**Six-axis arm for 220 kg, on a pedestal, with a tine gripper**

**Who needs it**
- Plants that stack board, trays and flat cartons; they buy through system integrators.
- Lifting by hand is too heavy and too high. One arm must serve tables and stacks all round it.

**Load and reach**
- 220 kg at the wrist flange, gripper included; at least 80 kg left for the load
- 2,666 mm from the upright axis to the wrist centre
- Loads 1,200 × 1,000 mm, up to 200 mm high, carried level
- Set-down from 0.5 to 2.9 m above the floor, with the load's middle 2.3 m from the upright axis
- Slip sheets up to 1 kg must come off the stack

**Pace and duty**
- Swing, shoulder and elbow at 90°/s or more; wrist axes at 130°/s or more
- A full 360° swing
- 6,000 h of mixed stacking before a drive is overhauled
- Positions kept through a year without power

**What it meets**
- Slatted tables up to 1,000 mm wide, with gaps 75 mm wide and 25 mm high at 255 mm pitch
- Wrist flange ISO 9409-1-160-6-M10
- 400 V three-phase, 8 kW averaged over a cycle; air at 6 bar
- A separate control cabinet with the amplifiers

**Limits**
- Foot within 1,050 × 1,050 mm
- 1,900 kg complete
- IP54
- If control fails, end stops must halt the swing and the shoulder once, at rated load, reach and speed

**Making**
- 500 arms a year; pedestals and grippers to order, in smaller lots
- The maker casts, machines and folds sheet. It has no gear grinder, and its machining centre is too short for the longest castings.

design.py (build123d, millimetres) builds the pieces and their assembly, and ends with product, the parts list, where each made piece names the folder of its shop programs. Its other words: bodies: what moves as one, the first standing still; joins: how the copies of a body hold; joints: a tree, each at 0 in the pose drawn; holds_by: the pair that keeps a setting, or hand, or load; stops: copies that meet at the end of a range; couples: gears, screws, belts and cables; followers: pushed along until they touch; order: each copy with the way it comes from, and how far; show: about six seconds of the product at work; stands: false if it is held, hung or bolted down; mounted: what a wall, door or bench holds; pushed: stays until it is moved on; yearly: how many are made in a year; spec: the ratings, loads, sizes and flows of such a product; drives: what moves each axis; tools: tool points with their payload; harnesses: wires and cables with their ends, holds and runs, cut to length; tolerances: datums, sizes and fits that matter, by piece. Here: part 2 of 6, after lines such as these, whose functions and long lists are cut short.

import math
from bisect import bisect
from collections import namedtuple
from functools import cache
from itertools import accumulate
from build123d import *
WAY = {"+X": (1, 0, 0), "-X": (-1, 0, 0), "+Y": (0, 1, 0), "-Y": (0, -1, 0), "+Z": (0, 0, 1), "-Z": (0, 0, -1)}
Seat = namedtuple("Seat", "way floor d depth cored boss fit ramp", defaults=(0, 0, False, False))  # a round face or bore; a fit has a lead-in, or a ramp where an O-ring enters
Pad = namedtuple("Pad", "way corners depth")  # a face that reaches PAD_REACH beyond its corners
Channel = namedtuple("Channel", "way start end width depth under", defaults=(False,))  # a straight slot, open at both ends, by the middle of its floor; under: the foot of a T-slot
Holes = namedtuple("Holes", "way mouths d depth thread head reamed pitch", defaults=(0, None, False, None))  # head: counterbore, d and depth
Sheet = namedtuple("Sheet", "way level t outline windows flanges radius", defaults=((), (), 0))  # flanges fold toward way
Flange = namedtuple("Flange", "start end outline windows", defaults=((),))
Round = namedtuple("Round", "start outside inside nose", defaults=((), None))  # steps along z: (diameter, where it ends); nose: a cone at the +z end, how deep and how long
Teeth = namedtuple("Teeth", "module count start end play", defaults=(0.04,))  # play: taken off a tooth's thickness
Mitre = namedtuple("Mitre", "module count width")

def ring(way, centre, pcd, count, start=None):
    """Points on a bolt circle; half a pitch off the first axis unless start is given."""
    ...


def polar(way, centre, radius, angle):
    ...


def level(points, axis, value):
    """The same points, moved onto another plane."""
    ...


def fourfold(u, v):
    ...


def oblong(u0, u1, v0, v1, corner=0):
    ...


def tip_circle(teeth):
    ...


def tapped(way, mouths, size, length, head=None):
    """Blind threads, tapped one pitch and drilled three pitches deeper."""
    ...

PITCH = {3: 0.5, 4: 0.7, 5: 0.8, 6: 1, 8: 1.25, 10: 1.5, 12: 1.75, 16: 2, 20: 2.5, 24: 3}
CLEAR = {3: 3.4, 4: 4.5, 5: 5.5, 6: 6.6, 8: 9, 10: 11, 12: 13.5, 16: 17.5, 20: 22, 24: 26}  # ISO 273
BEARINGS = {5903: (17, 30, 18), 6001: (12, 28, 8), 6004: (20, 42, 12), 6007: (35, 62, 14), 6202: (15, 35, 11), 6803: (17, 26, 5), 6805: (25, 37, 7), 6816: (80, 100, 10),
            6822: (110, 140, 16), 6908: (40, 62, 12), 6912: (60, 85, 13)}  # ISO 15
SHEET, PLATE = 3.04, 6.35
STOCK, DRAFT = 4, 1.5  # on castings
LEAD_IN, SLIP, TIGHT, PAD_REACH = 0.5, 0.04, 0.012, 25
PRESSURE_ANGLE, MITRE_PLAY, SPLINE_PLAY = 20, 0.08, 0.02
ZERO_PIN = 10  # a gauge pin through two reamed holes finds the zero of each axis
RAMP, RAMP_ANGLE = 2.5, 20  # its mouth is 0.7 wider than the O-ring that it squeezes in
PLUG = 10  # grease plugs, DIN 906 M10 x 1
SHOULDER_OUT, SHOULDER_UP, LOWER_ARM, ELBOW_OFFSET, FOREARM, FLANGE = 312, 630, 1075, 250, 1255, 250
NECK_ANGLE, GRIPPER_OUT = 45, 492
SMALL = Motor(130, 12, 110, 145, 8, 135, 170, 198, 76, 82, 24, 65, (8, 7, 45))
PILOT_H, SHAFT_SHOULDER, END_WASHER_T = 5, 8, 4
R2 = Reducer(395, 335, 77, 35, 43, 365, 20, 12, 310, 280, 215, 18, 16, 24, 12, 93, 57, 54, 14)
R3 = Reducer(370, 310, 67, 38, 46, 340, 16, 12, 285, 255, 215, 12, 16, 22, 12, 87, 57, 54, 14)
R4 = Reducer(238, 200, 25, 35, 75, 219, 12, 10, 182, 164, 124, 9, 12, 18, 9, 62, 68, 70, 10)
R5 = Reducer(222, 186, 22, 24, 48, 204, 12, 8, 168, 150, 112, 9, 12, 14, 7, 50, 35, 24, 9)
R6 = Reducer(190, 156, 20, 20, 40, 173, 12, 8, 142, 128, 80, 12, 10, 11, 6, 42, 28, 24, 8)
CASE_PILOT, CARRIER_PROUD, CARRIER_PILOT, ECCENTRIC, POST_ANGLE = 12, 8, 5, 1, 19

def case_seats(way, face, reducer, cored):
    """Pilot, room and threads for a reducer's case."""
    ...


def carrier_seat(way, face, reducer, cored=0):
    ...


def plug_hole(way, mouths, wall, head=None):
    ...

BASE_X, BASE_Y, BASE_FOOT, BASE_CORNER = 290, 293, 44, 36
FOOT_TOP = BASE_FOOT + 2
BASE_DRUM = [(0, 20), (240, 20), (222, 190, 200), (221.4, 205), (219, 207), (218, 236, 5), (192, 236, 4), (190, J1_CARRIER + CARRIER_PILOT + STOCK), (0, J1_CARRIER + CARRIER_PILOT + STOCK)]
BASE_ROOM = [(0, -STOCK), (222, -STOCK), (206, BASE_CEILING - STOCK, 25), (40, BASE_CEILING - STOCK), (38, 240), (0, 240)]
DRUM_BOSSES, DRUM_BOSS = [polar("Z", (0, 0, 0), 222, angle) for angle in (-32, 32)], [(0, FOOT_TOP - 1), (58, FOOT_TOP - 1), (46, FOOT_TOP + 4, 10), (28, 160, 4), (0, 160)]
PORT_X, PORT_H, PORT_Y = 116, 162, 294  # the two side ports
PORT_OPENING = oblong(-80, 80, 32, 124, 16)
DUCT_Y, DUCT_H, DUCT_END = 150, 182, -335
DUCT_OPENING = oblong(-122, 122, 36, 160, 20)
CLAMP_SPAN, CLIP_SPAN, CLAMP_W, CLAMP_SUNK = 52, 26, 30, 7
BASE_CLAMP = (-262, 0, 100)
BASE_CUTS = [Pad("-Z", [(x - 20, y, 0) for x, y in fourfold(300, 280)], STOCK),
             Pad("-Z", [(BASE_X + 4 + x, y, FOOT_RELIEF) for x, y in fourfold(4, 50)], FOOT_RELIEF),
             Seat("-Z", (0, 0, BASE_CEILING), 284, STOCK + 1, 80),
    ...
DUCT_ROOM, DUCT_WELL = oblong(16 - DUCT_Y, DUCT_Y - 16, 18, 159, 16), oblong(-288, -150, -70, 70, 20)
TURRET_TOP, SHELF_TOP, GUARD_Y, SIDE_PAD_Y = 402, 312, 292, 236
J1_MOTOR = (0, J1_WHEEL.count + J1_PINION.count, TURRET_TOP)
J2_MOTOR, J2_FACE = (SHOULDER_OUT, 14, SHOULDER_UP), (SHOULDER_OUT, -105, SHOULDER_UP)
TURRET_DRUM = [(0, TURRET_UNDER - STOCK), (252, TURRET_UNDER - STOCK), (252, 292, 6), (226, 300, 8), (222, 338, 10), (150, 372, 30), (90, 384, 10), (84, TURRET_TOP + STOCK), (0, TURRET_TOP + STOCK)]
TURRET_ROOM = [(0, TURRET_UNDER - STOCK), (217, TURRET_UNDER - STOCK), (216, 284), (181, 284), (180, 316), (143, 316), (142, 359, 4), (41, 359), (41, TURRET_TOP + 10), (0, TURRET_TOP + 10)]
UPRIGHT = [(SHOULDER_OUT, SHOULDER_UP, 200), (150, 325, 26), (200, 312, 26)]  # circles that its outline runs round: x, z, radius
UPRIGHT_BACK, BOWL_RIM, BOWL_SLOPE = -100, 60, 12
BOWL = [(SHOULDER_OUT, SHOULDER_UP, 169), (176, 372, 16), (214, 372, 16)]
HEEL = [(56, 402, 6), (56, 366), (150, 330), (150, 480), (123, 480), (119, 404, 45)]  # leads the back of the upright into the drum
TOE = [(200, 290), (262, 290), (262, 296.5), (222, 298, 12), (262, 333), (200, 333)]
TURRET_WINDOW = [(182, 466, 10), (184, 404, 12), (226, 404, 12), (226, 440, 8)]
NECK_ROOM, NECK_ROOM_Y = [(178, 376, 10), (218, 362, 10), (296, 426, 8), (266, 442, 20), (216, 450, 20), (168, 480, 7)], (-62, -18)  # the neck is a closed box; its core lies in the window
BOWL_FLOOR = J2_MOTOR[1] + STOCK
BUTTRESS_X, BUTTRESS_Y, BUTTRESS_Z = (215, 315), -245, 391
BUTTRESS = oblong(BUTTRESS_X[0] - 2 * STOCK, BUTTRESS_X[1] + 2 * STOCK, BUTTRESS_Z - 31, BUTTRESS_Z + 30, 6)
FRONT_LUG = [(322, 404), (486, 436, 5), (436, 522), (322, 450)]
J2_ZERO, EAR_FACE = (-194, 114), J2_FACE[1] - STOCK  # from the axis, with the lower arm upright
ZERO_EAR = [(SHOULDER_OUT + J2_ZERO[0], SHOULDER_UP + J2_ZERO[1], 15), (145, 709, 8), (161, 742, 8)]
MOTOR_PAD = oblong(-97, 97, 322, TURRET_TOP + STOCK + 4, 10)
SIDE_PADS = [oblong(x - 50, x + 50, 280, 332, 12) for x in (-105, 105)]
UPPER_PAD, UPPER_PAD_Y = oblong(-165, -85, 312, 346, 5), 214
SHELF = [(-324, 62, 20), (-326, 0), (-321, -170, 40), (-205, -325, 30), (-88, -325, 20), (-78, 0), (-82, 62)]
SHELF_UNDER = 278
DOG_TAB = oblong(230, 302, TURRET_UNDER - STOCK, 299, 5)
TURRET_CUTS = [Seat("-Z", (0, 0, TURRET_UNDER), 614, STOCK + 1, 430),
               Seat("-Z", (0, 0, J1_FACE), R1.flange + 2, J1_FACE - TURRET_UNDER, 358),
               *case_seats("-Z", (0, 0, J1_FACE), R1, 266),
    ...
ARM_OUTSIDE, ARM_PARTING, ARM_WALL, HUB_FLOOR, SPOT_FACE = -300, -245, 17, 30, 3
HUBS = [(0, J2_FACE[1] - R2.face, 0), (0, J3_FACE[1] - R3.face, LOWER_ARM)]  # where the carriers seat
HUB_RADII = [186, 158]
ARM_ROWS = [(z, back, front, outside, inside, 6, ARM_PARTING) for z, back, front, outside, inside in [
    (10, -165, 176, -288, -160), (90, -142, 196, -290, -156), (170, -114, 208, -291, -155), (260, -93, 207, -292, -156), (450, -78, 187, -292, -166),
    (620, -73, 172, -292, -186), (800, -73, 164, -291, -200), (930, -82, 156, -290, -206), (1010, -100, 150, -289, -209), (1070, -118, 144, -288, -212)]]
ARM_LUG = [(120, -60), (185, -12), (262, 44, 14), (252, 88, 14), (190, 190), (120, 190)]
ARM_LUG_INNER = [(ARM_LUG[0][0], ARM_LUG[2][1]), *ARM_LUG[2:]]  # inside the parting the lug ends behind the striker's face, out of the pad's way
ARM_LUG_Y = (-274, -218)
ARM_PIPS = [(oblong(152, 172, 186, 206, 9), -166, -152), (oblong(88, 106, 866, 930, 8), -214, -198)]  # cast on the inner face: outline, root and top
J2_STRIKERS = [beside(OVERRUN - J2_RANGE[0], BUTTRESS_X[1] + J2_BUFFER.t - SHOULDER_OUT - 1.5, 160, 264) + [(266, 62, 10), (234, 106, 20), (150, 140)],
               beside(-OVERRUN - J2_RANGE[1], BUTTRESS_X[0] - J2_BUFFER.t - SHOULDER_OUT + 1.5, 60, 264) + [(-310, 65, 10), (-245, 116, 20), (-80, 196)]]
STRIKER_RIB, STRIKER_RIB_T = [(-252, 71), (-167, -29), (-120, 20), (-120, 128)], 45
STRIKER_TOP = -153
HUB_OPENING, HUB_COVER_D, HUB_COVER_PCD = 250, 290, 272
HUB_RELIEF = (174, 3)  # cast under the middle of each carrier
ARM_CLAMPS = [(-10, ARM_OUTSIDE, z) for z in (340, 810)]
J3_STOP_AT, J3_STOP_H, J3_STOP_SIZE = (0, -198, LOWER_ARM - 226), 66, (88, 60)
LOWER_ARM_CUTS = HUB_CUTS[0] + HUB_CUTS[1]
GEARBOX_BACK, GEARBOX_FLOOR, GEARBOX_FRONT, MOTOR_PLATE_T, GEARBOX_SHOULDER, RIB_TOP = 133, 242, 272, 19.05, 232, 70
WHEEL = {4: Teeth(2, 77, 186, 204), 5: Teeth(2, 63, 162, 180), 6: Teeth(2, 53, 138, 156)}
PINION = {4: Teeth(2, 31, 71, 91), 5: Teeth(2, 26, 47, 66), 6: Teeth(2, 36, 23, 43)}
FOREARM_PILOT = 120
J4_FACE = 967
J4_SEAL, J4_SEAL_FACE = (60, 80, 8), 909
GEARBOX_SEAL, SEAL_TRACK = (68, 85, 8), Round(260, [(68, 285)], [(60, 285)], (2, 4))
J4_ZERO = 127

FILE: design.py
FOREARM_EAR = [(-110, 925), (-110, J4_FACE + STOCK), (-J4_ZERO - 11, J4_FACE + STOCK), (-J4_ZERO - 11, 945, 3), (-120, 945)]
FOREARM_PLUGS = {"+Y": (0, 119, 935), "-Y": (0, -119, 935)}
FOREARM_VENT = (80, 18, 856)
FOREARM_PADS, FOREARM_PAD_TOP = (468, 676), 102
FOREARM_PAD = (46, 36)
FOREARM_CUTS = [Seat("-Z", (0, 0, GEARBOX_FRONT - 4), 210, STOCK), Seat("-Z", (0, 0, GEARBOX_FRONT), 210, 4, boss=FOREARM_PILOT - 2 * SLIP, fit=True),
                tapped("-Z", ring("Z", (0, 0, GEARBOX_FRONT), 150, 12), 12, 24),
                Seat("-Z", (0, 0, GEARBOX_FRONT - 4 + GEARBOX_SEAL[2]), GEARBOX_SEAL[1], GEARBOX_SEAL[2], 76, fit=True),
                Seat("+Z", (0, 0, J4_FACE), 284, STOCK, 180), *case_seats("+Z", (0, 0, J4_FACE), R4, 190), Holes("+Z", [(-J4_ZERO, 0, J4_FACE)], ZERO_PIN, J4_FACE - 945, reamed=True),
                Seat("+Z", (0, 0, J4_SEAL_FACE), 96, STOCK, 68), Seat("+Z", (0, 0, J4_SEAL_FACE - J4_SEAL[2]), J4_SEAL[1], J4_SEAL[2], 68, fit=True),
                *[plug_hole(way, [at], 22) for way, at in FOREARM_PLUGS.items()], Holes("+X", level([FOREARM_VENT], "X", 82), PLUG, 18, 18, pitch=1),
                tapped("+Y", [(x, FOREARM_PAD_TOP, z) for z in FOREARM_PADS for x in (-12, 12)], 8, 14)]
SPLINE = {4: (1.5, 37), 5: (1, 35), 6: (1, 14)}  # module and teeth
WHEEL_BLANK = {4: Round(186, [(tip_circle(WHEEL[4]), 204), (78, 246), (67.5, 247)], [(64, 202), (62, 214), (52.5, 238), (60, 247)]),
               5: Round(160, [(56, 162), (tip_circle(WHEEL[5]), 180), (54, 201), (46.5, 202)], [(42, 172), (33, 194), (40, 202)]),
               6: Round(126, [(25 + TIGHT, 133), (28.5, 138), (tip_circle(WHEEL[6]), 156), (26.5, 160)], [(12, 152), (20, 160)])}
PINION_BLANK = {4: Round(SHAFT_SHOULDER, [(44, 71), (tip_circle(PINION[4]), 91)], [(SMALL.shaft, 66), (31, 91)]),
                5: Round(SHAFT_SHOULDER, [(40, 47), (tip_circle(PINION[5]), 66)], [(SMALL.shaft, 66)]),
                6: Round(SHAFT_SHOULDER, [(40, 23), (tip_circle(PINION[6]), 43), (40, 66)], [(SMALL.shaft, 66)])}
SHAFT = {4: Round(215, [(58.5, 228), (51.5, 241), (60 + TIGHT, 285), (63.5, 885), (J4_SEAL[0], 914), (51.5, 930), (58.5, 960)], [(44.45, 960)], (3, 4)),
         5: Round(173, [(37, 185), (32, 196), (40 + TIGHT, 214), (41.275, 1078), (32, 1090), (37, 1112)], [(25.4, 1112)], (3, 4)),
         6: Round(128, [(16, 141), (11.4, 154), (20 + TIGHT, 172), (22.225, 1041), (11.4, 1056), (16, 1076)], nose=(3, 4))}  # free between its ends, it runs at 1800 rpm and would whirl at 3300
SHAFT_SPLINES = {j: [Teeth(*SPLINE[j], s.start, s.outside[0][1], SPLINE_PLAY), Teeth(*SPLINE[j], s.outside[-2][1], s.outside[-1][1], SPLINE_PLAY)] for j, s in SHAFT.items()}
END_FLOAT = 0.8  # between the long shafts and the wrist's pinions
SLEEVE = {5: Round(0, [(46, 67 - END_FLOAT)], [(33, 67 - END_FLOAT)]), 6: Round(0, [(22, 54)], [(12, 54)])}
SLEEVE_AT = {5: 1078 + END_FLOAT, 6: 1056}  # as the wrist goes on, the splines of J4, J5 and J6 enter in turn, 45, 33 and 20 from home, each turned by its wheel

# ---------------------------------------------------------------- wrist (from its centre)
J4_CARRIER = J4_FACE + R4.face - FOREARM
J5_FACE, J6_FACE, SECOND_APEX = -85, 185, 120  # the room of the J6 reducer stays clear of the second cross shaft's bearing seat
J5_CARRIER, J6_CARRIER = J5_FACE - R5.face, J6_FACE + R6.face
WRIST_BACK = J4_CARRIER - CARRIER_PILOT
WRIST_NECK = [(0, WRIST_BACK - STOCK), (100, WRIST_BACK - STOCK), (99, -204, 4), (61, -170, 30), (55, -110, 200), (55, 0), (0, 0)]
WRIST_BARREL = [(0, J5_FACE - STOCK), (111, J5_FACE - STOCK), (111, -54, 10), (98, -40, 10), (58, -33, 8), (58, 54, 6), (46, 57), (45, 87), (0, 87)]
WRIST_ROOM = [(0, WRIST_BACK - STOCK), (35, WRIST_BACK - STOCK), (35, -165), (42, -158), (42, -32), (26, -16), (0, -16)]
BARREL_ROOM = [(0, J5_FACE - STOCK), (88, J5_FACE - STOCK), (88, -54), (42, -54), (42, 36), (26, 40), (26, 87), (0, 87)]
J4_OUT_SCREWS = [polar("X", (J4_CARRIER, 0, 0), R4.crank, a + b) for a in (60, 180, 300) for b in (-POST_ANGLE, 0, POST_ANGLE)]
WRIST_CLIP = (-178, -138, 0)
WRIST_RIB = [(WRIST_BACK - STOCK, -90), (WRIST_BACK - STOCK, WRIST_CLIP[1] - 3), (-142, WRIST_CLIP[1] - 3), (-142, -116, 8), (-165, -56), (-180, -56)]
J5_ZERO, J6_ZERO = 69, 102
CARTRIDGE_FLOOR, CARTRIDGE_D, CARTRIDGE_PCD, SHIM_T = 200.5, 103, 92, 0.46  # the shim is chosen to set the mesh
CROSS_BEARING, MESH_SHIM = 46, 1  # shims of 0.3 to 1.8 set the mitre gears to their backlash
CROSS_FLOOR = CROSS_BEARING - MESH_SHIM
WRIST_PLUGS = {"+Z": (0, -63, 111), "-Z": (0, -63, -111)}
TILT_SEAL, TILT_SEAL_AT, TRUNNION_END = (85, 100, 6), 64, 83
SEAL_RING = Round(58, [(TILT_SEAL[0], 73)], [(80 - 2 * TIGHT, 73)], (1, 3))
WRIST_CUTS = [Seat("-Y", (0, J5_FACE, 0), 230, STOCK, 174), *case_seats("-Y", (0, J5_FACE, 0), R5, 82),
              Seat("-Y", WRIST_CLIP, 96, STOCK), tapped("-Y", ring("Y", WRIST_CLIP, CLAMP_SPAN, 2, 0), 6, 12),
              Seat("+Y", (0, TRUNNION_END, 0), 100, STOCK), Seat("+Y", (0, SEAL_RING.start, 0), 116, TRUNNION_END - SEAL_RING.start, boss=80 + TIGHT, fit=True),
              Seat("+Y", (0, 37, 0), 55, TRUNNION_END - 37), Seat("+Y", (0, CROSS_FLOOR, 0), 62, TRUNNION_END - CROSS_FLOOR, 55, fit=True),
              Holes("+Y", [(-J5_ZERO, 56, 0)], ZERO_PIN, 8, head=(13, 2), reamed=True),
              Seat("-X", (WRIST_BACK, 0, 0), 290, STOCK, 68), carrier_seat("-X", (J4_CARRIER, 0, 0), R4, 68),
              Seat("-X", (-CARTRIDGE_FLOOR, 0, 0), CARTRIDGE_D + 2, -CARTRIDGE_FLOOR - J4_CARRIER, 68), Seat("-X", (-158, 0, 0), 78, CARTRIDGE_FLOOR - 158, 68, fit=True),
              tapped("-X", ring("X", (-CARTRIDGE_FLOOR, 0, 0), CARTRIDGE_PCD, 6), 5, 10), Holes("-X", [(WRIST_BACK, -J4_ZERO, 0)], ZERO_PIN, 7, reamed=True),
              tapped("-X", J4_OUT_SCREWS, 12, 21), *[plug_hole(way, [at], 21) for way, at in WRIST_PLUGS.items()]]
CHEEK_INSIDE, GEAR_FLOOR, COVER_FACE, COVER_TOP = 60, 88, 112, 131
CHEEK = [(0, 0, 82), (SECOND_APEX, 0, 57)]  # x, z, radius
TILT_BELL = [(0, 98), (20, 100, 12), (38, 113, 20), (58, 138, 8), (84, 144, 8), (95, 160, 6), (95, J6_FACE + STOCK), (0, J6_FACE + STOCK)]
TILT_ROOM = [(0, 122), (27, 122), (28, 157), (72, 157, 3), (73, J6_FACE + STOCK), (0, J6_FACE + STOCK)]
TILT_BOSS = [(0, -30), (36, -28, 14), (40, 70), (0, 70)]
FAR_CHEEK_FACE = J5_CARRIER + CARRIER_PILOT
TILT_PAD = (120, 177, 66)  # from, to, half height
CHEEK_SCREWS = [(148 + x, FAR_CHEEK_FACE, z) for x, z in fourfold(16, 28) + fourfold(16, 52)]  # they pass 3600 N m by friction, and the dowels as much again
CHEEK_DOWELS = [(148, FAR_CHEEK_FACE, z) for z in (-40, 40)]
GEAR_AXES = (0, SECOND_APEX / 2, SECOND_APEX)
IDLER_PIN = (GEAR_AXES[1], GEAR_FLOOR, 0)
GEAR_COVER_SCREWS = [polar("Y", (0, COVER_FACE, 0), 67, a) for a in (70, 135, 225, 290)] + [polar("Y", (SECOND_APEX, COVER_FACE, 0), 45, a) for a in (-110, -35, 35, 110)]
GEAR_COVER_DOWELS = [polar("Y", (0, COVER_FACE, 0), 67, 200), (SECOND_APEX + 45, COVER_FACE, 0)]
TILT_PLUGS = {"+Z": (SECOND_APEX, 37, 39), "-Z": (SECOND_APEX, 37, -39)}
CHEEK_PLUG = (0, 100, -CHEEK[0][2])  # drains the room of the transfer gears
TILT_CUTS = [Seat("+X", (J6_FACE, 0, 0), 198, STOCK, 144), *case_seats("+X", (J6_FACE, 0, 0), R6, 54),
             Pad("+Y", [(48 + x, COVER_FACE, z) for x, z in fourfold(112, 62)], STOCK),
             *[Seat("+Y", (x, GEAR_FLOOR, 0), d, COVER_FACE - GEAR_FLOOR) for x, d in zip(GEAR_AXES, (104, 72, 72))],
             Seat("+Y", (0, TILT_SEAL_AT, 0), TILT_SEAL[1], GEAR_FLOOR - TILT_SEAL_AT, fit=True), Seat("+Y", (0, CHEEK_INSIDE - 1, 0), 92, TILT_SEAL_AT - CHEEK_INSIDE + 1),
             Holes("+Y", [(-J5_ZERO, COVER_FACE, 0)], ZERO_PIN, COVER_FACE - CHEEK_INSIDE, reamed=True), Holes("+X", [(TILT_PAD[1], -J6_ZERO, 0)], ZERO_PIN, 20, reamed=True),
             Seat("+Y", (SECOND_APEX, CROSS_FLOOR, 0), 62, GEAR_FLOOR - CROSS_FLOOR, 55, fit=True),
             Holes("+Y", [IDLER_PIN], 12, 15, reamed=True),
             tapped("+Y", GEAR_COVER_SCREWS, 6, 14), Holes("+Y", GEAR_COVER_DOWELS, 6, 10, reamed=True),
             Pad("-Y", [(148 + x, FAR_CHEEK_FACE, z) for x, z in fourfold(18, 54)], STOCK),
             tapped("-Y", CHEEK_SCREWS, 12, 22), Holes("-Y", CHEEK_DOWELS, 12, 20, reamed=True), *[plug_hole(way, [at], 13) for way, at in TILT_PLUGS.items()], plug_hole("-Z", [CHEEK_PLUG], 31)]
GEAR_COVER_PLUG = (90, COVER_TOP, 14)
GEAR_COVER_CUTS = [Pad("-Y", [(48 + x, COVER_FACE, z) for x, z in fourfold(112, 62)], STOCK),
                   *[cut for x in GEAR_AXES[::2] for cut in (Seat("-Y", (x, 124, 0), 35, 12, fit=True), Seat("-Y", (x, 125.5, 0), 28, 1.5))],
                   Holes("-Y", level([IDLER_PIN], "Y", COVER_FACE), 12, 12, reamed=True),
                   Holes("-Y", GEAR_COVER_DOWELS, 6, 11, reamed=True), Holes("+Y", [(-J5_ZERO, COVER_TOP, 0)], CLEAR[ZERO_PIN], COVER_TOP - COVER_FACE),
                   Holes("+Y", level(GEAR_COVER_SCREWS, "Y", COVER_TOP), CLEAR[6], COVER_TOP - COVER_FACE, head=(11, 7)), plug_hole("+Y", [GEAR_COVER_PLUG], 19)]
FAR_CHEEK, FAR_CHEEK_OUTSIDE = [(0, 0, 88), (164, -52, 16), (164, 52, 16)], -156
J5_OUT_SCREWS = ring("Y", (0, FAR_CHEEK_OUTSIDE, 0), R5.out_pcd, R5.out_count)
CHEEK_CLIP = (100, FAR_CHEEK_OUTSIDE, 0)
FAR_CHEEK_CUTS = [Pad("+Y", [(47 + x, FAR_CHEEK_FACE, z) for x, z in fourfold(118, 68)], STOCK), carrier_seat("+Y", (0, J5_CARRIER, 0), R5),
                  Holes("+Y", CHEEK_DOWELS, 12, FAR_CHEEK_FACE - FAR_CHEEK_OUTSIDE, reamed=True), tapped("-Y", ring("Y", CHEEK_CLIP, CLIP_SPAN, 2), 6, 12),
                  Holes("-Y", J5_OUT_SCREWS + level(CHEEK_SCREWS, "Y", FAR_CHEEK_OUTSIDE), CLEAR[12], 28, head=(20, 12))]
TOOL_PCD, TOOL_PILOT, TOOL_RECESS = 160, 100, 8  # ISO 9409-1-160-6-M10
TOOL_FLANGE = Round(J6_CARRIER - CARRIER_PILOT, [(146, FLANGE - 22), (200, FLANGE)], [(R6.carrier, J6_CARRIER), (0, FLANGE - TOOL_RECESS), (TOOL_PILOT, FLANGE)])
TOOL_SCREWS, TOOL_DOWEL = ring("Z", (0, 0, FLANGE), TOOL_PCD, 6), (TOOL_PCD / 2, 0, FLANGE)
J6_OUT_SCREWS = ring("Z", (0, 0, FLANGE - TOOL_RECESS), R6.out_pcd, R6.out_count)
J6_OUT_DOWEL, FLANGE_SUNK = (56, 0, J6_CARRIER), 10.5
TOOL_FLANGE_CUTS = [Holes("+Z", TOOL_SCREWS, 10, 22, 22), Holes("+Z", [TOOL_DOWEL], 10, 12, reamed=True), Seat("+Z", (-J6_ZERO, 0, FLANGE - 22.5), ZERO_PIN, 22.5),
                    Holes("+Z", J6_OUT_SCREWS, CLEAR[10], FLANGE - TOOL_RECESS - J6_CARRIER, head=(17, FLANGE_SUNK)), Holes("-Z", [J6_OUT_DOWEL], 8, 9, reamed=True)]

# Mitre gears, along z from the apex
LARGE_MITRE, SMALL_MITRE = Mitre(3, 24, 12), Mitre(3, 16, 10)
MITRE_RECESS = (50, 30.5)  # room for the small pair inside the large one
PINION_BEARING = 32  # where the J6 pinion's front bearing starts; its outer ring turns under load, and is shrunk into the J5 pinion
PINION_BEARING_END = PINION_BEARING + BEARINGS[5903][2]
J5_BEVEL_PINION = Round(41, [(47, 45), (40 + TIGHT, 97), (40, 110), (32, 120), (37, 141)], [MITRE_RECESS, (30 - TIGHT, PINION_BEARING_END + MESH_SHIM), (23, 136 - MESH_SHIM), (26, 141)])
# Each mitre gear has a shim of its own. The J6 pinion's back shim, and the shim under the cover, then take up what is left of the end play.
CROSS_SHIM, PINION_SHIM, PINION_BACK_SHIM = (55, 62, MESH_SHIM), (24, 30, MESH_SHIM), (22, 26, MESH_SHIM)
J6_BEVEL_PINION = Round(29, [(21, PINION_BEARING), (17 + TIGHT, 141), (16.2, 142.1), (17, 145), (11.4, 157), (16, 179 - END_FLOAT)])
INPUT_SPLINE, MITRE_SHIM, MITRE_WASHER = {5: (1, 20), 6: SPLINE[6]}, {5: (22, 30, 0.5), 6: (16, 22, 0.5)}, {5: (5.3, 25, 2), 6: (5.3, 20, 2)}
J5_BEVEL_WHEEL = Round(41, [(40, 48)], [MITRE_RECESS, (18, 48)])
J6_BEVEL_WHEEL = Round(29, [(30, 31)], [(12, 31)])
CROSS_SHAFT = Round(27, [(41.5, CROSS_BEARING), (35 + TIGHT, 60), (24, 91), (17 - SLIP, 111.5), (15 + TIGHT, 124)])
BEVEL_SPLINES = {5: Teeth(*SPLINE[5], 120, 141, SPLINE_PLAY), 6: Teeth(*SPLINE[6], 157, J6_BEVEL_PINION.outside[-1][1], SPLINE_PLAY)}
LOCK_THREAD, TAB_T, TAB_W, TAB_FLOOR = (40, 1.5, 98, 110), 1.25, 6, 17.2  # for a KM 8 nut and its MB 8 washer
TAB_SLOT = (95.5, 145)  # it runs on through the spline
PINION_SPACER = Round(57, [(47, 87)], [(40.2, 87)])
CARTRIDGE_BACK = CARTRIDGE_FLOOR + SHIM_T + 6
CARTRIDGE = Round(43, [(77, 160), (78 - SLIP / 2, CARTRIDGE_FLOOR + SHIM_T), (CARTRIDGE_D, CARTRIDGE_BACK)], [(62, 57), (56, 87), (62, 99), (69, CARTRIDGE_BACK)])
CARTRIDGE_SCREWS = ring("Z", (0, 0, CARTRIDGE_BACK), CARTRIDGE_PCD, 6)
CARTRIDGE_CUTS = [Holes("+Z", CARTRIDGE_SCREWS, CLEAR[5], 6)]
CARTRIDGE_SHIM = Sheet("+Z", 0, SHIM_T, fourfold(CARTRIDGE_D / 2, CARTRIDGE_D / 2))  # the square that the ring is cut from
CARTRIDGE_SHIM_CUTS = [Holes("-Z", level(CARTRIDGE_SCREWS, "Z", 0), CLEAR[5], SHIM_T), Holes("-Z", [(0, 0, 0)], 79, SHIM_T)]
CROSS_KEY, CROSS_KEY_AT, CROSS_KEY_TURNS = (5, 5, 18), 101.5, (0, 180)
TRANSFER = Teeth(2, 30, 92, 108)
TRANSFER_BLANK = Round(91, [(28, TRANSFER.start), (64, TRANSFER.end), (28, 112)], [(17, 112)])
IDLER_BLANK = Round(90, [(38, TRANSFER.start), (64, TRANSFER.end), (38, 110)], [(28 - TIGHT, 98), (24, 102), (28 - TIGHT, 110)])

# ---------------------------------------------------------------- gripper (x along it from its middle, y across, z from the wrist centre)
STROKE, TINE_PITCH, TINE_W, TINE_T, TINE_FOLD = 320, 255, 55, 9.53, 13
JAW_RANGE = (-70, STROKE - 70)  # open, the tips stand 15 outside the load that the side plates guide
RAIL_Y, RAIL_T, BEAM_Y, BEAM_T, BEAM_TOP, DECK_TOP, BRIDGE_T = 896, 15.88, 310, 19.05, -361, -470, 15
BRIDGE_STOCK, BEAM_STOCK = 15.88, 1
TINE_Y, TINE_TOP, TINE_BOTTOM, TINE_TIP = RAIL_Y + RAIL_T + TINE_T, -420, -778, 505
TINES = [TINE_PITCH * k for k in (2, 1, 0, -1, -2)]
ROD_D, ROD_L, ROD_Z, ROD_X, CYLINDER_X = 25.4, 1277, -404, (268, -327), 195
ADAPTER = Round(FLANGE - 6, [(TOOL_PILOT - SLIP, FLANGE), (200, FLANGE + 20)], [(92, FLANGE + 20)])
# Steel bushes carry the screws' preload past the welded aluminium to the flange; their collars hold the plate, with 65 MPa at the wrist's peak torque
ADAPTER_BUSH = Round(0, [(18.04, 20), (25, 24)], [(CLEAR[10], 24)])
ADAPTER_CUTS = [Holes("-Z", TOOL_SCREWS, 18, 20, reamed=True), Holes("-Z", [TOOL_DOWEL], 10, 13, reamed=True)]
NECK_D, NECK_WALL = 120.65, 9.525
NECK_END = -(BEAM_TOP + BRIDGE_T) / math.sin(math.radians(NECK_ANGLE))
BEAM_MID = BEAM_Y - BEAM_T / 2
BRIDGE_SCREWS = [(x, y, BEAM_TOP) for x in (-230, -115, 0, 115) for y in (-BEAM_MID, BEAM_MID)]
BRIDGE_DOWELS = [(x, y, BEAM_TOP) for x in (-80, 80) for y in (-BEAM_MID, BEAM_MID)]  # reamed once the rods slide freely
END_SCREWS = [(x, y, BEAM_TOP) for x in (380, 440) for y in (-BEAM_MID, BEAM_MID)]
DECK_SCREWS = [(x, y, DECK_TOP) for x in (-400, -130, 130, 400) for y in (-BEAM_MID, BEAM_MID)]
VALVES_AT, SIGNAL_BOX_AT, GRIPPER_CLIP = (-20, 235, BEAM_TOP + BRIDGE_T), (-215, 235, BEAM_TOP + BRIDGE_T), (-35, -170, BEAM_TOP + BRIDGE_T)
VALVES_SIZE, SIGNAL_BOX_SIZE = (80, 100, 90), (130, 100, 95)
UNIT_SCREWS = [p for at, size in ((VALVES_AT, VALVES_SIZE), (SIGNAL_BOX_AT, SIGNAL_BOX_SIZE)) for p in ring("Z", at, size[0] + 18, 2, 0)]
GRIPPER_CLIP_SCREWS = ring("Z", GRIPPER_CLIP, CLIP_SPAN, 2, 0)
BRIDGE_TIES = [(-280, 40, BEAM_TOP + BRIDGE_T), (-200, -270, BEAM_TOP + BRIDGE_T)]
BRIDGE = Sheet("+Z", BEAM_TOP + BRIDGE_T - BRIDGE_STOCK, BRIDGE_STOCK, oblong(-305, 135, -BEAM_Y, BEAM_Y, 10), [oblong(10, 90, -200, 130, 25)])
BRIDGE_CUTS = [*[Pad("-Z", [(x - 85, s * (BEAM_Y - 2) + y, BEAM_TOP) for x, y in fourfold(225, 2)], BRIDGE_STOCK - BRIDGE_T) for s in (1, -1)], Holes("-Z", BRIDGE_DOWELS, 8, BRIDGE_T, reamed=True),
               Holes("+Z", [p for at, across in zip(BRIDGE_TIES, (135, 0)) for p in ring("Z", at, 16, 2, across)], 6.6, BRIDGE_STOCK),
               Holes("-Z", BRIDGE_SCREWS, CLEAR[8], BRIDGE_T), Holes("+Z", UNIT_SCREWS + GRIPPER_CLIP_SCREWS, 6, BRIDGE_STOCK, BRIDGE_STOCK)]
OUTRIGGER_D, OUTRIGGER_X, OUTRIGGER_Z, SIDE_Y, SIDE_T = 19.05, 478, -438, 560, 12.7
BEAM = Sheet("-Y", BEAM_Y, BEAM_T, oblong(-505, 505, DECK_TOP, BEAM_TOP + BEAM_STOCK, 5), [oblong(-200, 110, -442, -392, 24)])
CYLINDER_SCREWS = [(CYLINDER_X + x, BEAM_Y, ROD_Z + z) for x, z in fourfold(19, 19)]  # ISO 15552, bore 40
POINTER_AT, POINTER_D, POINTER_L, POINTER_SUNK = (-505, BEAM_MID, -415), 12.7, 280, 20  # for teaching the places
BEAM_CUTS = [Pad("+Z", [(x, BEAM_MID + y, BEAM_TOP) for x, y in fourfold(505, 1)], BEAM_STOCK), Holes("+Z", BRIDGE_DOWELS[1::2], 8, 15, reamed=True),
             Holes("-X", [POINTER_AT], POINTER_D, POINTER_SUNK, reamed=True),
             *[Seat("+Y", (s * x, BEAM_Y - BEAM_T - 1, ROD_Z), 32, BEAM_T + 1, fit=True) for x in ROD_X for s in (1, -1)],
             Holes("+Y", [(CYLINDER_X, BEAM_Y, ROD_Z)], 36, BEAM_T), Holes("+Y", CYLINDER_SCREWS, CLEAR[6], BEAM_T),
             Holes("+Y", [(x, BEAM_Y, OUTRIGGER_Z) for x in (-OUTRIGGER_X, OUTRIGGER_X)], 19.5, BEAM_T),
             *[Holes(way, [(x, BEAM_MID, OUTRIGGER_Z)], 8, 20, 20) for way, x in (("+X", 505), ("-X", -505))],
             tapped("+Z", [(s * x, BEAM_MID, BEAM_TOP) for x in (115, 230, 380, 440) for s in (1, -1)] + [(0, BEAM_MID, BEAM_TOP)], 8, 16),
             tapped("-Z", DECK_SCREWS[1::2], 6, 12)]
DECK = Sheet("-Z", DECK_TOP, 4.76, oblong(-505, 505, -350, 350, 12),
             [oblong(-72, 72, -200, 200, 10), *[oblong(x - 22, x + 22, y - 12, y + 12, 11) for x, y in [*fourfold(445, 160), (215, -272)]]])
DECK_STOP_SCREWS = [(-488, y, DECK_TOP) for y in (148, 188)]
DECK_CUTS = [Holes("+Z", DECK_SCREWS + DECK_STOP_SCREWS, 7, DECK.t)]
DECK_STOP = Sheet("-Z", DECK_TOP + PLATE, PLATE, [(-538, -203), (-474, -203, 5), (-474, -133, 5), (-538, -133)], (), [Flange((-538, -133), (-538, -203), [(0, 0), (70, 0), (70, 36, 6), (0, 36, 6)])], 10)
DECK_STOP_CUTS = [Holes("-Z", DECK_STOP_SCREWS, 6, PLATE, PLATE)]
SIDE_PLATE = Sheet("+Y", SIDE_Y, SIDE_T, oblong(-545, 545, -642, -503, 3), [oblong(x - 193, x + 193, -604, -535, 34) for x in (-255, 255)])
BLOCK = oblong(-42, 42, -530, -408, 8)
BLOCK_T = 60
BLOCK_SCREWS = [(x, SIDE_Y, -517) for x in (-22, 22)]
BLOCK_CUTS = [Holes("+Y", [(0, SIDE_Y, OUTRIGGER_Z)], 19.5, BLOCK_T), tapped("+Y", BLOCK_SCREWS, 8, 16), Holes("+Z", [(0, SIDE_Y - BLOCK_T / 2, -408)], 8, 22, 22)]
SIDE_SCREWS = [(s * OUTRIGGER_X + x, y, z) for s in (1, -1) for x, y, z in BLOCK_SCREWS]
SIDE_PLATE_CUTS = [Holes("-Y", SIDE_SCREWS, CLEAR[8], SIDE_T)]
END_X, END_T, END_FOLD = 722, 12.7, 26  # the rated load, swung at full reach and speed, bends its tongue with 43 MPa
END_Z = BEAM_TOP - END_FOLD
END_PLATE = Sheet("-X", END_X, END_T, [(-330, -650, 6), (330, -650, 6), (345, -590, 30), (265, -472, 30), (110, -462, 30), (90, END_Z), (-90, END_Z), (-110, -462, 30), (-265, -472, 30), (-345, -590, 30)],
                  [[(s * 70, -580, 20), (s * 285, -580, 20), (s * 240, -505, 20), (s * 70, -505, 20)] for s in (1, -1)],
                  [Flange((90, END_Z), (-90, END_Z), [(0, 0), (180, 0), (180, 168, 20), (400, 223, 8), (400, 323, 8), (-220, 323, 8), (-220, 223, 8), (0, 168, 20)])], END_FOLD)
END_PLATE_CUTS = [Holes("-Z", END_SCREWS, 9.5, END_T)]
TINE_Z = TINE_BOTTOM + TINE_T + TINE_FOLD
TINE_LEG = TINE_Y - TINE_T - TINE_FOLD - TINE_TIP
TINE = Sheet("-Y", TINE_Y, TINE_T, [(-TINE_W / 2, TINE_Z), (TINE_W / 2, TINE_Z), (TINE_W / 2, TINE_TOP, 4), (-TINE_W / 2, TINE_TOP, 4)], (),
             [Flange((-TINE_W / 2, TINE_Z), (TINE_W / 2, TINE_Z), [(0, 0), (TINE_W, 0), (TINE_W, TINE_LEG, 10), (0, TINE_LEG, 10)])], TINE_FOLD)
TINE_SCREWS = [(x, TINE_Y, -445 + z) for x, z in fourfold(14, 12)]
HOLDER_SCREWS = [(x, TINE_Y, -700) for x in (-13, 13)]
TINE_CUTS = [Holes("+Y", TINE_SCREWS, CLEAR[8], TINE_T), Holes("+Y", HOLDER_SCREWS, 5, TINE_T, TINE_T)]
RAIL_NOTCH = [(-22, -470), (-22, -458), (22, -458), (22, -470)]

RAIL = Sheet("+Y", RAIL_Y, RAIL_T, [(-570, -452, 3), (-545, -452), (-545, -470, 3), *[(x + u, z, 3) for x in (-455, 455) for u, z in RAIL_NOTCH],
                                    (545, -470, 3), (545, -452), (570, -452, 3), (570, -370, 3), (-570, -370, 3)])
RAIL_OUTSIDE = RAIL_Y + RAIL_T
RAIL_EYES, GROMMET_BORES = [(x, RAIL_OUTSIDE, -414) for x in (-145, 145)], (10, 17)
RAIL_CUTS = [Holes("+Y", [(t + x, RAIL_OUTSIDE, z) for t in TINES for x, y, z in TINE_SCREWS], 8, RAIL_T, RAIL_T),
             Holes("+Y", [(x, RAIL_OUTSIDE, ROD_Z) for x in ROD_X], CLEAR[16], RAIL_T), Holes("+Y", [(CYLINDER_X, RAIL_OUTSIDE, ROD_Z)], CLEAR[8], RAIL_T),
             Holes("+Y", RAIL_EYES, 36, RAIL_T),
             Holes("+Y", [(t + x, RAIL_OUTSIDE, -388) for t in TINES for x in (-16, 0, 16) if abs(t + x - ROD_X[0]) > 20] + [(-100, RAIL_OUTSIDE, -410)], 6.6, RAIL_T),
             Holes("+Y", [(x, RAIL_OUTSIDE, -432) for x in (-450, 450)], 9, RAIL_T)]
HOLDER_Z, HOLDER_T, HOLDER_FOLD = -732, 4.76, 8
HOLDER = Sheet("+Y", TINE_Y, HOLDER_T, [(-22, HOLDER_Z), (22, HOLDER_Z), (22, -690, 4), (-22, -690, 4)], (),
               [Flange((-22, HOLDER_Z), (22, HOLDER_Z), [(0, 0), (44, 0), (44, 44, 8), (0, 44, 8)])], HOLDER_FOLD)
HOLDER_EYE = (0, TINE_Y + 36, HOLDER_Z - HOLDER_FOLD - HOLDER_T)
HOLDER_CUTS = [Holes("-Y", HOLDER_SCREWS, CLEAR[5], HOLDER_T), Holes("-Z", [HOLDER_EYE], 18.5, HOLDER_T)]
GUIDE_ROD = Round(0, [(ROD_D, ROD_L)])
GUIDE_ROD_CUTS = [tapped("-Z", [(0, 0, 0)], 16, 28)]
CYLINDER_L, PISTON_OUT = 105 + STROKE, RAIL_Y - BEAM_Y + BEAM_T
SUCTION_STEM = Round(-35, ((10, -22), (18, 20), (10, 145)))
SENSOR = Round(-35, ((12, -22), (18, 12), (40, 38)))
FEELER = Round(-35, ((12, -22), (18, 30), (3, 165)))
VALVE_PORTS = ((22, 72), (-22, 72), *((x, z) for z in (46, 20) for x in (-27, -9, 9, 27)))  # supply, signals, four to the cylinders, four of vacuum
SIGNAL_PORTS = ((20, 75), (45, 75), (-45, 25), (-45, 50), (-20, 25), (45, 40), (20, 40))  # from the arm, to the valves, to the three sensors, to the cylinders


# ================================================================ sketches and features
def toward(way, at=(0, 0, 0), turn=0):
    """A place whose z points that way."""
    return Location(Plane(at, (0, 1, 0) if "X" in way else (1, 0, 0), WAY[way])) * Rot(0, 0, turn)


def side(way, offset=0):
    """The sketch plane that looks that way; on upright ones z is up."""
    across = {"+X": "+Y", "-X": "-Y", "+Y": "-X"}.get(way, "+X")
    return Plane(tuple(abs(w) * offset for w in WAY[way]), WAY[across], WAY[way])


def closed(runs):
    """A face from runs of points (one: a corner, three: an arc), joined by lines."""
    edges = []
    for run, after in zip(runs, runs[1:] + runs[:1]):
        if len(run) == 3:
            edges.append(Edge.make_three_point_arc(*run))
        if (run[-1] - after[0]).length > 1e-6:
            edges.append(Edge.make_line(run[-1], after[0]))
    return Face(Wire(edges))


def outline(corners):
    """A polygon; a third number rounds that corner."""
    runs = []
    for before, corner, after in zip(corners[-1:] + corners[:-1], corners, corners[1:] + corners[:1]):
        p, radius = Vector(corner[:2]), corner[2] if len(corner) > 2 else 0
        if not radius:
            runs.append([p])
            continue
        a, b = (Vector(before[:2]) - p).normalized(), (Vector(after[:2]) - p).normalized()
        half = math.acos(a.dot(b)) / 2
        runs.append([p + a * radius / math.tan(half), p + (a + b).normalized() * (radius / math.sin(half) - radius), p + b * radius / math.tan(half)])
    return closed(runs)


def belt(circles):
    """The outline that runs anticlockwise round circles (u, v, radius)."""
    normals = [math.atan2(b[1] - a[1], b[0] - a[0]) - math.acos((a[2] - b[2]) / math.dist(a[:2], b[:2])) for a, b in zip(circles, circles[1:] + circles[:1])]
    return closed([[Vector(u + r * math.cos(t), v + r * math.sin(t)) for t in (first, first + (last - first) % math.tau / 2, last)]
                   for (u, v, r), first, last in zip(circles, normals[-1:] + normals[:-1], normals)])


def spin(profile, place=Location(), mode=Mode.ADD):
    """Revolves corners (radius, z) about the z of a place."""
    return revolve(place * (Plane.XZ * outline(profile)), Axis(place), mode=mode)


def pull(face, axis, start, end, taper=0, edge=0, mode=Mode.ADD):
    """Extrudes a face (y, z for X; x, z for Y; x, y for Z) from start to end, with draft, and rounds the far edge."""
    plane = side({"X": "+X", "Y": "-Y", "Z": "+Z"}[axis], start)
    way = Vector(WAY["+" + axis]) * math.copysign(1, end - start)
    face = plane * face
    with BuildPart() as prism:
        extrude(face if face.normal_at().dot(way) > 0 else -face, abs(end - start), taper=taper)
        if edge:
            fillet(prism.faces().sort_by(Axis((0, 0, 0), way))[-1].edges(), edge)
    return add(prism.part, mode=mode)


def pull_both(face, axis, parting, low, high, taper=DRAFT, edge=0):
    """A prism with draft to both sides of a mould's parting."""
    for end in (low, high):
        pull(face, axis, parting, end, taper, edge)


def blend(piece, radius):
    """Fillets the edges where the last feature met the rest."""
    fillet(piece.edges(Select.NEW), radius)


def steps(start, rows, sign):
    """Corners (radius, z) of a stepped outside (sign 1) or bore (-1), with a lead-in on each edge that looks toward an end."""
    corners, sizes = [], [sign * d for d, z in rows]
    for k, (d, end) in enumerate(rows):
        for z, way, others in ((start, 1, sizes[:k]), (end, -1, sizes[k + 1:])):
            rise = (sizes[k] - max(others)) / 2 if others else math.inf
            corners += [(d / 2 - sign * LEAD_IN, z), (d / 2, z + way * LEAD_IN)][::way] if d and rise > LEAD_IN + 0.2 else [(d / 2, z)]
        start = end
    return corners


def contours(shape, mitre=None):
    """Outside and bore of a turned piece, each with z rising; a mitre gear's cones come before its steps."""
    head = mitre_cones(mitre, shape.start) if mitre else []
    outside = head + steps(shape.start, shape.outside, 1)
    if shape.nose:
        (d, end), (deep, long) = shape.outside[-1], shape.nose
        outside[-2:] = [(d / 2, end - long), (d / 2 - deep, end)]
    if mitre:
        outside[len(head):len(head) + 2] = [(shape.outside[0][0] / 2, shape.start)]
    return outside, steps(outside[0][1], shape.inside or [(0, outside[-1][1])], -1)


def turn(shape, mitre=None):
    outside, inside = contours(shape, mitre)
    spin(outside + inside[::-1])


def hole_profile(holes):
    """Half the section of a hole, down from its mouth."""
    r, (head, sunk) = holes.d / 2, holes.head or (0, 0)
    corners = [(0, 0), (head / 2, 0), (head / 2, -sunk), (r, -sunk)] if head else [(0, 0), (r, 0)]
    if 0 < holes.thread < holes.depth:
        core = tap_drill(holes) / 2
        return corners + [(r, -holes.thread), (core, -holes.thread), (core, -holes.depth), (0, -holes.depth)]
    return corners + [(r, -holes.depth), (0, -holes.depth)]


def tap_drill(holes):
    return round(holes.d - (holes.pitch or PITCH[holes.d]) + 0.01, 1)


def seat_profile(seat):
    r, top, edge = seat.d / 2, seat.depth, LEAD_IN * seat.fit
    if seat.boss:
        boss = seat.boss / 2
        return [(boss, 0), (r, 0), (r, top), (boss - edge, top)] + [(boss, top - edge)] * seat.fit
    if seat.ramp:
        return [(0, 0), (r, 0), (r, top - RAMP), (r + RAMP * math.tan(math.radians(RAMP_ANGLE)), top), (0, top)]
    return [(0, 0), (r, 0)] + [(r, top - edge)] * seat.fit + [(r + edge, top), (0, top)]


def machine(cuts):
    """Takes faces, seats, slots and holes off the piece in hand."""
    for cut in cuts:
        if isinstance(cut, Seat):
            spin(seat_profile(cut), toward(cut.way, cut.floor), Mode.SUBTRACT)
        elif isinstance(cut, Pad):
            extrude(Face(Wire.make_polygon(cut.corners).offset_2d(PAD_REACH)), cut.depth + 0.5, WAY[cut.way], mode=Mode.SUBTRACT)
        elif isinstance(cut, Channel):
            run = Vector(cut.end) - Vector(cut.start)
            extrude(Plane(cut.start, run, WAY[cut.way]) * outline(oblong(0, run.length, -cut.width / 2, cut.width / 2)), cut.depth, WAY[cut.way], mode=Mode.SUBTRACT)
        else:
            drill = spin(hole_profile(cut), mode=Mode.PRIVATE)
            with Locations(*[toward(cut.way, mouth) for mouth in cut.mouths]):
                add(drill, mode=Mode.SUBTRACT)


def blank(corners, windows):
    return Face(outline(corners).outer_wire(), [outline(w).outer_wire() for w in windows])


def fold(sheet):
    """A sheet's base with its square bends and flanges."""
    plane = side(sheet.way, sheet.level)
    extrude(plane * blank(sheet.outline, sheet.windows), sheet.t, plane.z_dir)
    for flange in sheet.flanges:
        a, b, up = plane.from_local_coords(flange.start), plane.from_local_coords(flange.end), plane.z_dir
        along = (b - a).normalized()
        out, hinge = along.cross(up), a + up * (sheet.t + sheet.radius)
        revolve(Face(Wire.make_polygon([a, b, b + up * sheet.t, a + up * sheet.t])), Axis(hinge, -along), 90)
        extrude(Plane(hinge + out * sheet.radius, along, out) * blank(flange.outline, flange.windows), sheet.t, out)


def tooth_angle(module, count, radius, play):
    """Half the angle that an involute tooth takes up at a radius."""
    pressure = math.radians(PRESSURE_ANGLE)
    here = math.acos(min(module * count / 2 * math.cos(pressure) / radius, 1))
    return (math.pi / 2 - play / module) / count + math.tan(pressure) - pressure - math.tan(here) + here


def flank_point(module, count, radius, play):
    """A point on one side of the tooth gap that lies on +x."""
    return Vector(radius, 0).rotate(Axis.Z, math.degrees(math.pi / count - tooth_angle(module, count, radius, play)))


def opposite(point):
    return Vector(point.X, -point.Y)


def open_gap(flank, module):
    beyond = flank[-1] + Vector(module, 0)
    return [flank, [beyond], [opposite(beyond)], [opposite(p) for p in flank[::-1]]]


def tooth_gap(module, count, play):
    pitch = module * count / 2
    bottom, tip = pitch - 1.25 * module, pitch + 1.1 * module
    low = max(bottom, pitch * math.cos(math.radians(PRESSURE_ANGLE)))
    root, *flank = (flank_point(module, count, r, play) for r in (bottom, low, low + 0.45 * (tip - low), tip))
    return closed([[root], *open_gap(flank, module), [opposite(root)]])


def hob(teeth):
    """Cuts the gaps of a gear or spline; a tooth stands on +x."""
    gap = extrude(Pos(0, 0, teeth.start) * tooth_gap(teeth.module, teeth.count, teeth.play), teeth.end - teeth.start, (0, 0, 1), mode=Mode.PRIVATE)
    with PolarLocations(0, teeth.count, 180 / teeth.count):
        add(gap, mode=Mode.SUBTRACT)


def spline_bore(module, count):
    """Corners of the broached bore that takes a spline."""
    pitch = module * count / 2
    flank = [(r, tooth_angle(module, count, r, -SPLINE_PLAY)) for r in (pitch + high * module for high in (-1.1, -0.35, 0.05, 0.55, 1.1))]
    groove = [(r, -a) for r, a in flank] + flank[::-1]
    return [(r * math.cos(a + math.tau * k / count), r * math.sin(a + math.tau * k / count)) for k in range(count) for r, a in groove]


def keyway_top(shaft, key):
    """How far a hub's keyway reaches from the axis, DIN 6885."""
    return shaft / 2 + {5: 2.3, 7: 3.3, 8: 3.3}[key[1]]


def keyway(shaft, key, start, end, turned=0):
    pull(Rot(0, 0, turned) * outline(oblong(0, keyway_top(shaft, key), -key[0] / 2, key[0] / 2)), "Z", start, end, mode=Mode.SUBTRACT)


def key_place(shaft, key, z, turned=0):
    return Rot(0, 0, turned) * Location(Plane((keyway_top(shaft, key) - 0.3 - key[1], 0, z), (0, 0, 1), (1, 0, 0)))


def keyseat(shaft, key, z, turned=0):
    add(key_place(shaft, key, z, turned) * make_key(*key), mode=Mode.SUBTRACT)


def mitre_point(mitre, height, share=1):
    """Radius and z of a point that stands so high over the pitch cone at the heel, at a share of the way from the apex."""
    pitch = mitre.module * mitre.count / 2
    return (pitch + height / math.sqrt(2)) * share, (pitch - height / math.sqrt(2)) * share


def mitre_toe(mitre):
    return 1 - mitre.width * math.sqrt(2) / (mitre.module * mitre.count)


def mitre_cones(mitre, back):
    """Face cone and back cone of a mitre gear's blank."""
    m, toe = mitre.module, mitre_toe(mitre)
    return [mitre_point(mitre, m, toe), mitre_point(mitre, m), (m * mitre.count - back, back)]


def mitre_arcs(mitre):
    """The round root and one flank of a tooth gap, on the back cone."""
    m, count = mitre.module, mitre.count * math.sqrt(2)
    flank = [flank_point(m, count, m * (count / 2 + high), MITRE_PLAY) for high in (-0.7, 0.1, 1.1)]
    return [opposite(flank[0]), Vector(m * (count / 2 - 1.25), 0), flank[0]], flank


def mitre_gap(mitre):
    """A tooth gap at the heel, and the plane on the back cone that it lies in."""
    root, flank = mitre_arcs(mitre)
    return closed([root, *open_gap(flank, mitre.module)]), Plane((0, 0, mitre.module * mitre.count), (1, 0, -1), (1, 0, 1))


def cut_mitre(mitre):
    """Cuts straight bevel teeth; a tooth stands on +x."""
    gap, plane = mitre_gap(mitre)
    with BuildPart() as cutter:
        loft([scale(plane * gap, f, about=(0, 0, 0), mode=Mode.PRIVATE).face() for f in (0.5, 1.05)], ruled=True)
    with PolarLocations(0, mitre.count, 180 / mitre.count):
        add(cutter.part, mode=Mode.SUBTRACT)


def arm_section(z, back, front, outside, inside, power, mid):
    """One section of the lower arm: two full halves that lean in from the parting."""
    x, half, edges = (back + front) / 2, (front - back) / 2, []
    for high in (inside - mid, outside - mid):
        lean = math.tan(math.radians(DRAFT)) * abs(high)
        turns = [k * math.pi / 400 for k in range(401)]
        rise = [abs(math.sin(t)) ** (2 / power) if 0 < k < 400 else 0 for k, t in enumerate(turns)]
        fine = [Vector(x + (half - lean * r) * math.copysign(abs(math.cos(t)) ** (2 / power), math.cos(t)), mid + high * r, z) for t, r in zip(turns, rise)]
        run = [0, *accumulate((b - a).length for a, b in zip(fine, fine[1:]))]
        spots = [(bisect(run, s := run[-1] * k / 20) - 1, s) for k in range(1, 20)]
        points = [fine[0], *(fine[i] + (fine[i + 1] - fine[i]) * ((s - run[i]) / (run[i + 1] - run[i])) for i, s in spots), fine[-1]]
        ways = [Vector(-lean, way * high, 0).normalized() * (run[-1] / 20) for way in (1, -1)]
        edges.append(Edge.make_spline(points, ways, parameters=list(range(21)), scale=False))
    return Wire(edges)


def arm_beam(rows, wall=0):
    """The lower arm's lofted beam, or the room inside it."""
    return Solid.make_loft([arm_section(z, back + wall, front - wall, outside + wall, inside - wall, power, mid) for z, back, front, outside, inside, power, mid in rows])


# ================================================================ castings: skin, cored room, finished piece
def finished(skin, room, cuts):
    with BuildPart() as casting:
        add(skin)
        if room:
            add(room, mode=Mode.SUBTRACT)
        machine(cuts)
    return casting.part


def arch(half, top):
    """The section of a port of the base."""
    foot = half + (top + STOCK) * math.tan(math.radians(DRAFT))
    return outline([(foot, -STOCK), (half, top, 12), (-half, top, 12), (-foot, -STOCK)])


@cache
def base_skin():
    with BuildPart() as skin:
        spin(BASE_DRUM)
        pull(arch(PORT_X, PORT_H), "Y", -400, 400)
        blend(skin, 20)
        pull(arch(DUCT_Y, DUCT_H), "X", -400, 0)
        blend(skin, 20)
        pull(outline(fourfold(400, 400)), "Z", -STOCK, FOOT_TOP)
        fillet(skin.faces().filter_by_position(Axis.Z, FOOT_TOP - 0.1, FOOT_TOP + 0.1).filter_by(Plane.XY).edges().filter_by(lambda edge: max(map(abs, edge.center())) < 399), 12)
        for at in DRUM_BOSSES:
            spin(DRUM_BOSS, Pos(*at) * Rot(0, 0, 180))
        with BuildPart(mode=Mode.INTERSECT):
            pull(outline(oblong(-BASE_X, BASE_X, -BASE_Y, BASE_Y, BASE_CORNER)), "Z", -STOCK, 300, DRAFT)
            pull(arch(PORT_X, PORT_H), "Y", -PORT_Y, PORT_Y)
            pull(arch(DUCT_Y, DUCT_H), "X", DUCT_END, 0)
    return skin.part


@cache
def base_room():
    with BuildPart() as room:
        spin(BASE_ROOM)
        pull(outline(PORT_OPENING), "Y", -PORT_Y - 2, PORT_Y + 2)
        pull(outline(oblong(17 - PORT_X, PORT_X - 17, 18, PORT_H - 17, 16)), "Y", 22 - PORT_Y, PORT_Y - 22)
        pull(outline(DUCT_OPENING), "X", DUCT_END, -150)
        pull(outline(DUCT_ROOM), "X", DUCT_END + 26, -150)
        pull(outline(DUCT_WELL), "Z", -STOCK, 60, DRAFT)
        pull(outline(oblong(BASE_CLAMP[0] - 19, BASE_CLAMP[0] + 19, -45, 45, 10)), "Z", DUCT_H, BASE_CLAMP[2], DRAFT, mode=Mode.SUBTRACT)
    return room.part


@cache
def make_base():
    return finished(base_skin(), base_room(), BASE_CUTS)


def reducer_room(face, motor, reducer):
    """The cored room for a shoulder or elbow reducer, and the hole toward its motor."""
    mouth, lip, floor, r = face[1] - STOCK, face[1] + CASE_PILOT + 2, motor[1] - 20, reducer.spigot / 2
    spin([(0, mouth), (r - STOCK, mouth), (r - STOCK, lip), (r + 2, lip), (r + 2, floor, 8), (50, floor), (50, motor[1] + STOCK), (0, motor[1] + STOCK)], toward("+Y", (face[0], 0, face[2])))


@cache
def turret_skin():
    with BuildPart() as skin:
        spin(TURRET_DRUM, Rot(0, 0, 180))
        with BuildPart():
            pull(belt(UPRIGHT), "Y", 0, BOWL_RIM, BOWL_SLOPE, 6)
            pull(belt(UPRIGHT), "Y", 0, UPRIGHT_BACK, DRAFT, 3)
        pull(outline(MOTOR_PAD), "Y", 0, GUARD_Y + STOCK, 1.1)
        blend(skin, 3)
        pull_both(outline(HEEL), "Y", 0, UPRIGHT_BACK + 6, BOWL_RIM - 8)
        pull_both(outline(TOE), "Y", 0, -38, 38)
        for lug in (outline(FRONT_LUG), belt(ZERO_EAR)):
            pull(lug, "Y", 0, EAR_FACE, DRAFT)
        pull(outline(BUTTRESS), "Y", 0, BUTTRESS_Y, 1.1)
        spin([(0, J2_FACE[1] - STOCK), (193, J2_FACE[1] - STOCK), (193.5, -90), (0, -90)], toward("+Y", (SHOULDER_OUT, 0, SHOULDER_UP)))
        pull(belt(BOWL), "Y", BOWL_RIM, BOWL_FLOOR, 5, 8, Mode.SUBTRACT)
        pull(outline(oblong(-78, 78, 336, 366, 10)), "Y", GUARD_Y + STOCK, 212, 3, 4, Mode.SUBTRACT)
        pull(outline(UPPER_PAD), "Y", 0, UPPER_PAD_Y, 1.1, 2)
        for s in (1, -1):
            pull(outline(DOG_TAB), "Y", 0, s * 40, DRAFT)
            for pad in SIDE_PADS:
                pull(outline(pad), "Y", 0, s * SIDE_PAD_Y, DRAFT, 2)
        with BuildPart():
            pull(outline(SHELF), "Z", SHELF_UNDER - 10, SHELF_TOP + 20)
            pull(outline([(0, SHELF_UNDER), (100, SHELF_UNDER + 2), (100, SHELF_TOP + 7), (0, SHELF_TOP + 9), (-340, SHELF_TOP + 2), (-340, SHELF_UNDER + 7)]), "X", -340, 0, mode=Mode.INTERSECT)
    return skin.part


@cache
def turret_room():
    with BuildPart() as room:
        spin(TURRET_ROOM)
        spin(oblong(0, 44, 310, TURRET_TOP - 6), Pos(0, J1_MOTOR[1]))
        pull(outline(oblong(-80, 80, 90, 196, 30)), "Z", 332, 372, edge=5)
        reducer_room(J2_FACE, J2_MOTOR, R2)
        pull(outline(TURRET_WINDOW), "Y", UPRIGHT_BACK, BOWL_FLOOR)
        pull(outline(NECK_ROOM), "Y", *NECK_ROOM_Y)
    return room.part


@cache
def make_turret():
    return finished(turret_skin(), turret_room(), TURRET_CUTS)


@cache
def lower_arm_skin():
    with BuildPart() as skin:
        add(arm_beam(ARM_ROWS))
        for (x, y, z), r, reducer in zip(HUBS, HUB_RADII, (R2, R3)):
            boss, top, bottom = reducer.carrier / 2 + 12, y + CARRIER_PILOT + STOCK, ARM_OUTSIDE - STOCK
            relief, low = HUB_RELIEF[0] / 2, y - HUB_RELIEF[1]
            spin([(0, bottom), (HUB_COVER_D / 2 + 1, bottom), (HUB_COVER_D / 2 + 2, bottom + 7), (r - 2, bottom + 9, min(r - 151, 18)), (r, ARM_PARTING),
                  (r - 3, y + 1, 8), (boss + 1, y + 2), (boss, top), (relief + 1, top), (relief, low), (0, low)], toward("+Y", (x, 0, z), 90 if z == 0 else -90))
            blend(skin, 25)
        for x, y, z in ARM_CLAMPS:
            pull(outline(oblong(x - 44, x + 44, z - 20, z + 20, 10)), "Y", ARM_PARTING - 25, y - STOCK, 3)
            blend(skin, 5)
        x, y, z = J3_STOP_AT
        pull(outline(oblong(x - 58, x + 58, z - 34, z + 34, 12)), "Y", ARM_PARTING + 15, y + STOCK, 3)
        blend(skin, 4)
        for corners, root, top in ARM_PIPS:
            pull(outline(corners), "Y", root, top, 5, 3)
        for corners, end in zip((ARM_LUG, ARM_LUG_INNER), ARM_LUG_Y):
            pull(outline(corners), "Y", ARM_PARTING, end, 3, 6)
        for striker in J2_STRIKERS:
            pull(outline(striker), "Y", ARM_PARTING, STRIKER_TOP, DRAFT)
        pull(outline(STRIKER_RIB), "Y", ARM_PARTING, ARM_PARTING + STRIKER_RIB_T, DRAFT)
    return skin.part


@cache
def lower_arm_room():
    with BuildPart() as room:
        add(arm_beam(ARM_ROWS, ARM_WALL))
        for (x, y, z), r in zip(HUBS, HUB_RADII):
            floor, roof, axis = y - HUB_FLOOR - SPOT_FACE, ARM_OUTSIDE + 20, toward("+Y", (x, 0, z), 90 if z == 0 else -90)
            spin([(0, floor), (r - 22, floor), (r + 10, y), (0, y)], axis, Mode.SUBTRACT)
            spin([(0, ARM_OUTSIDE - STOCK), (HUB_OPENING / 2, ARM_OUTSIDE - STOCK), (HUB_OPENING / 2 + 1, roof), (r - ARM_WALL, roof + 1, 8), (r - ARM_WALL - 2, floor, 10), (0, floor)], axis)
        x, y, z = J3_STOP_AT
        pull(outline(oblong(x - 42, x + 42, z - 30, z + 30, 20)), "Y", y, y - 46, 3, mode=Mode.SUBTRACT)
    return room.part


@cache
def make_lower_arm():
    return finished(lower_arm_skin(), lower_arm_room(), LOWER_ARM_CUTS)
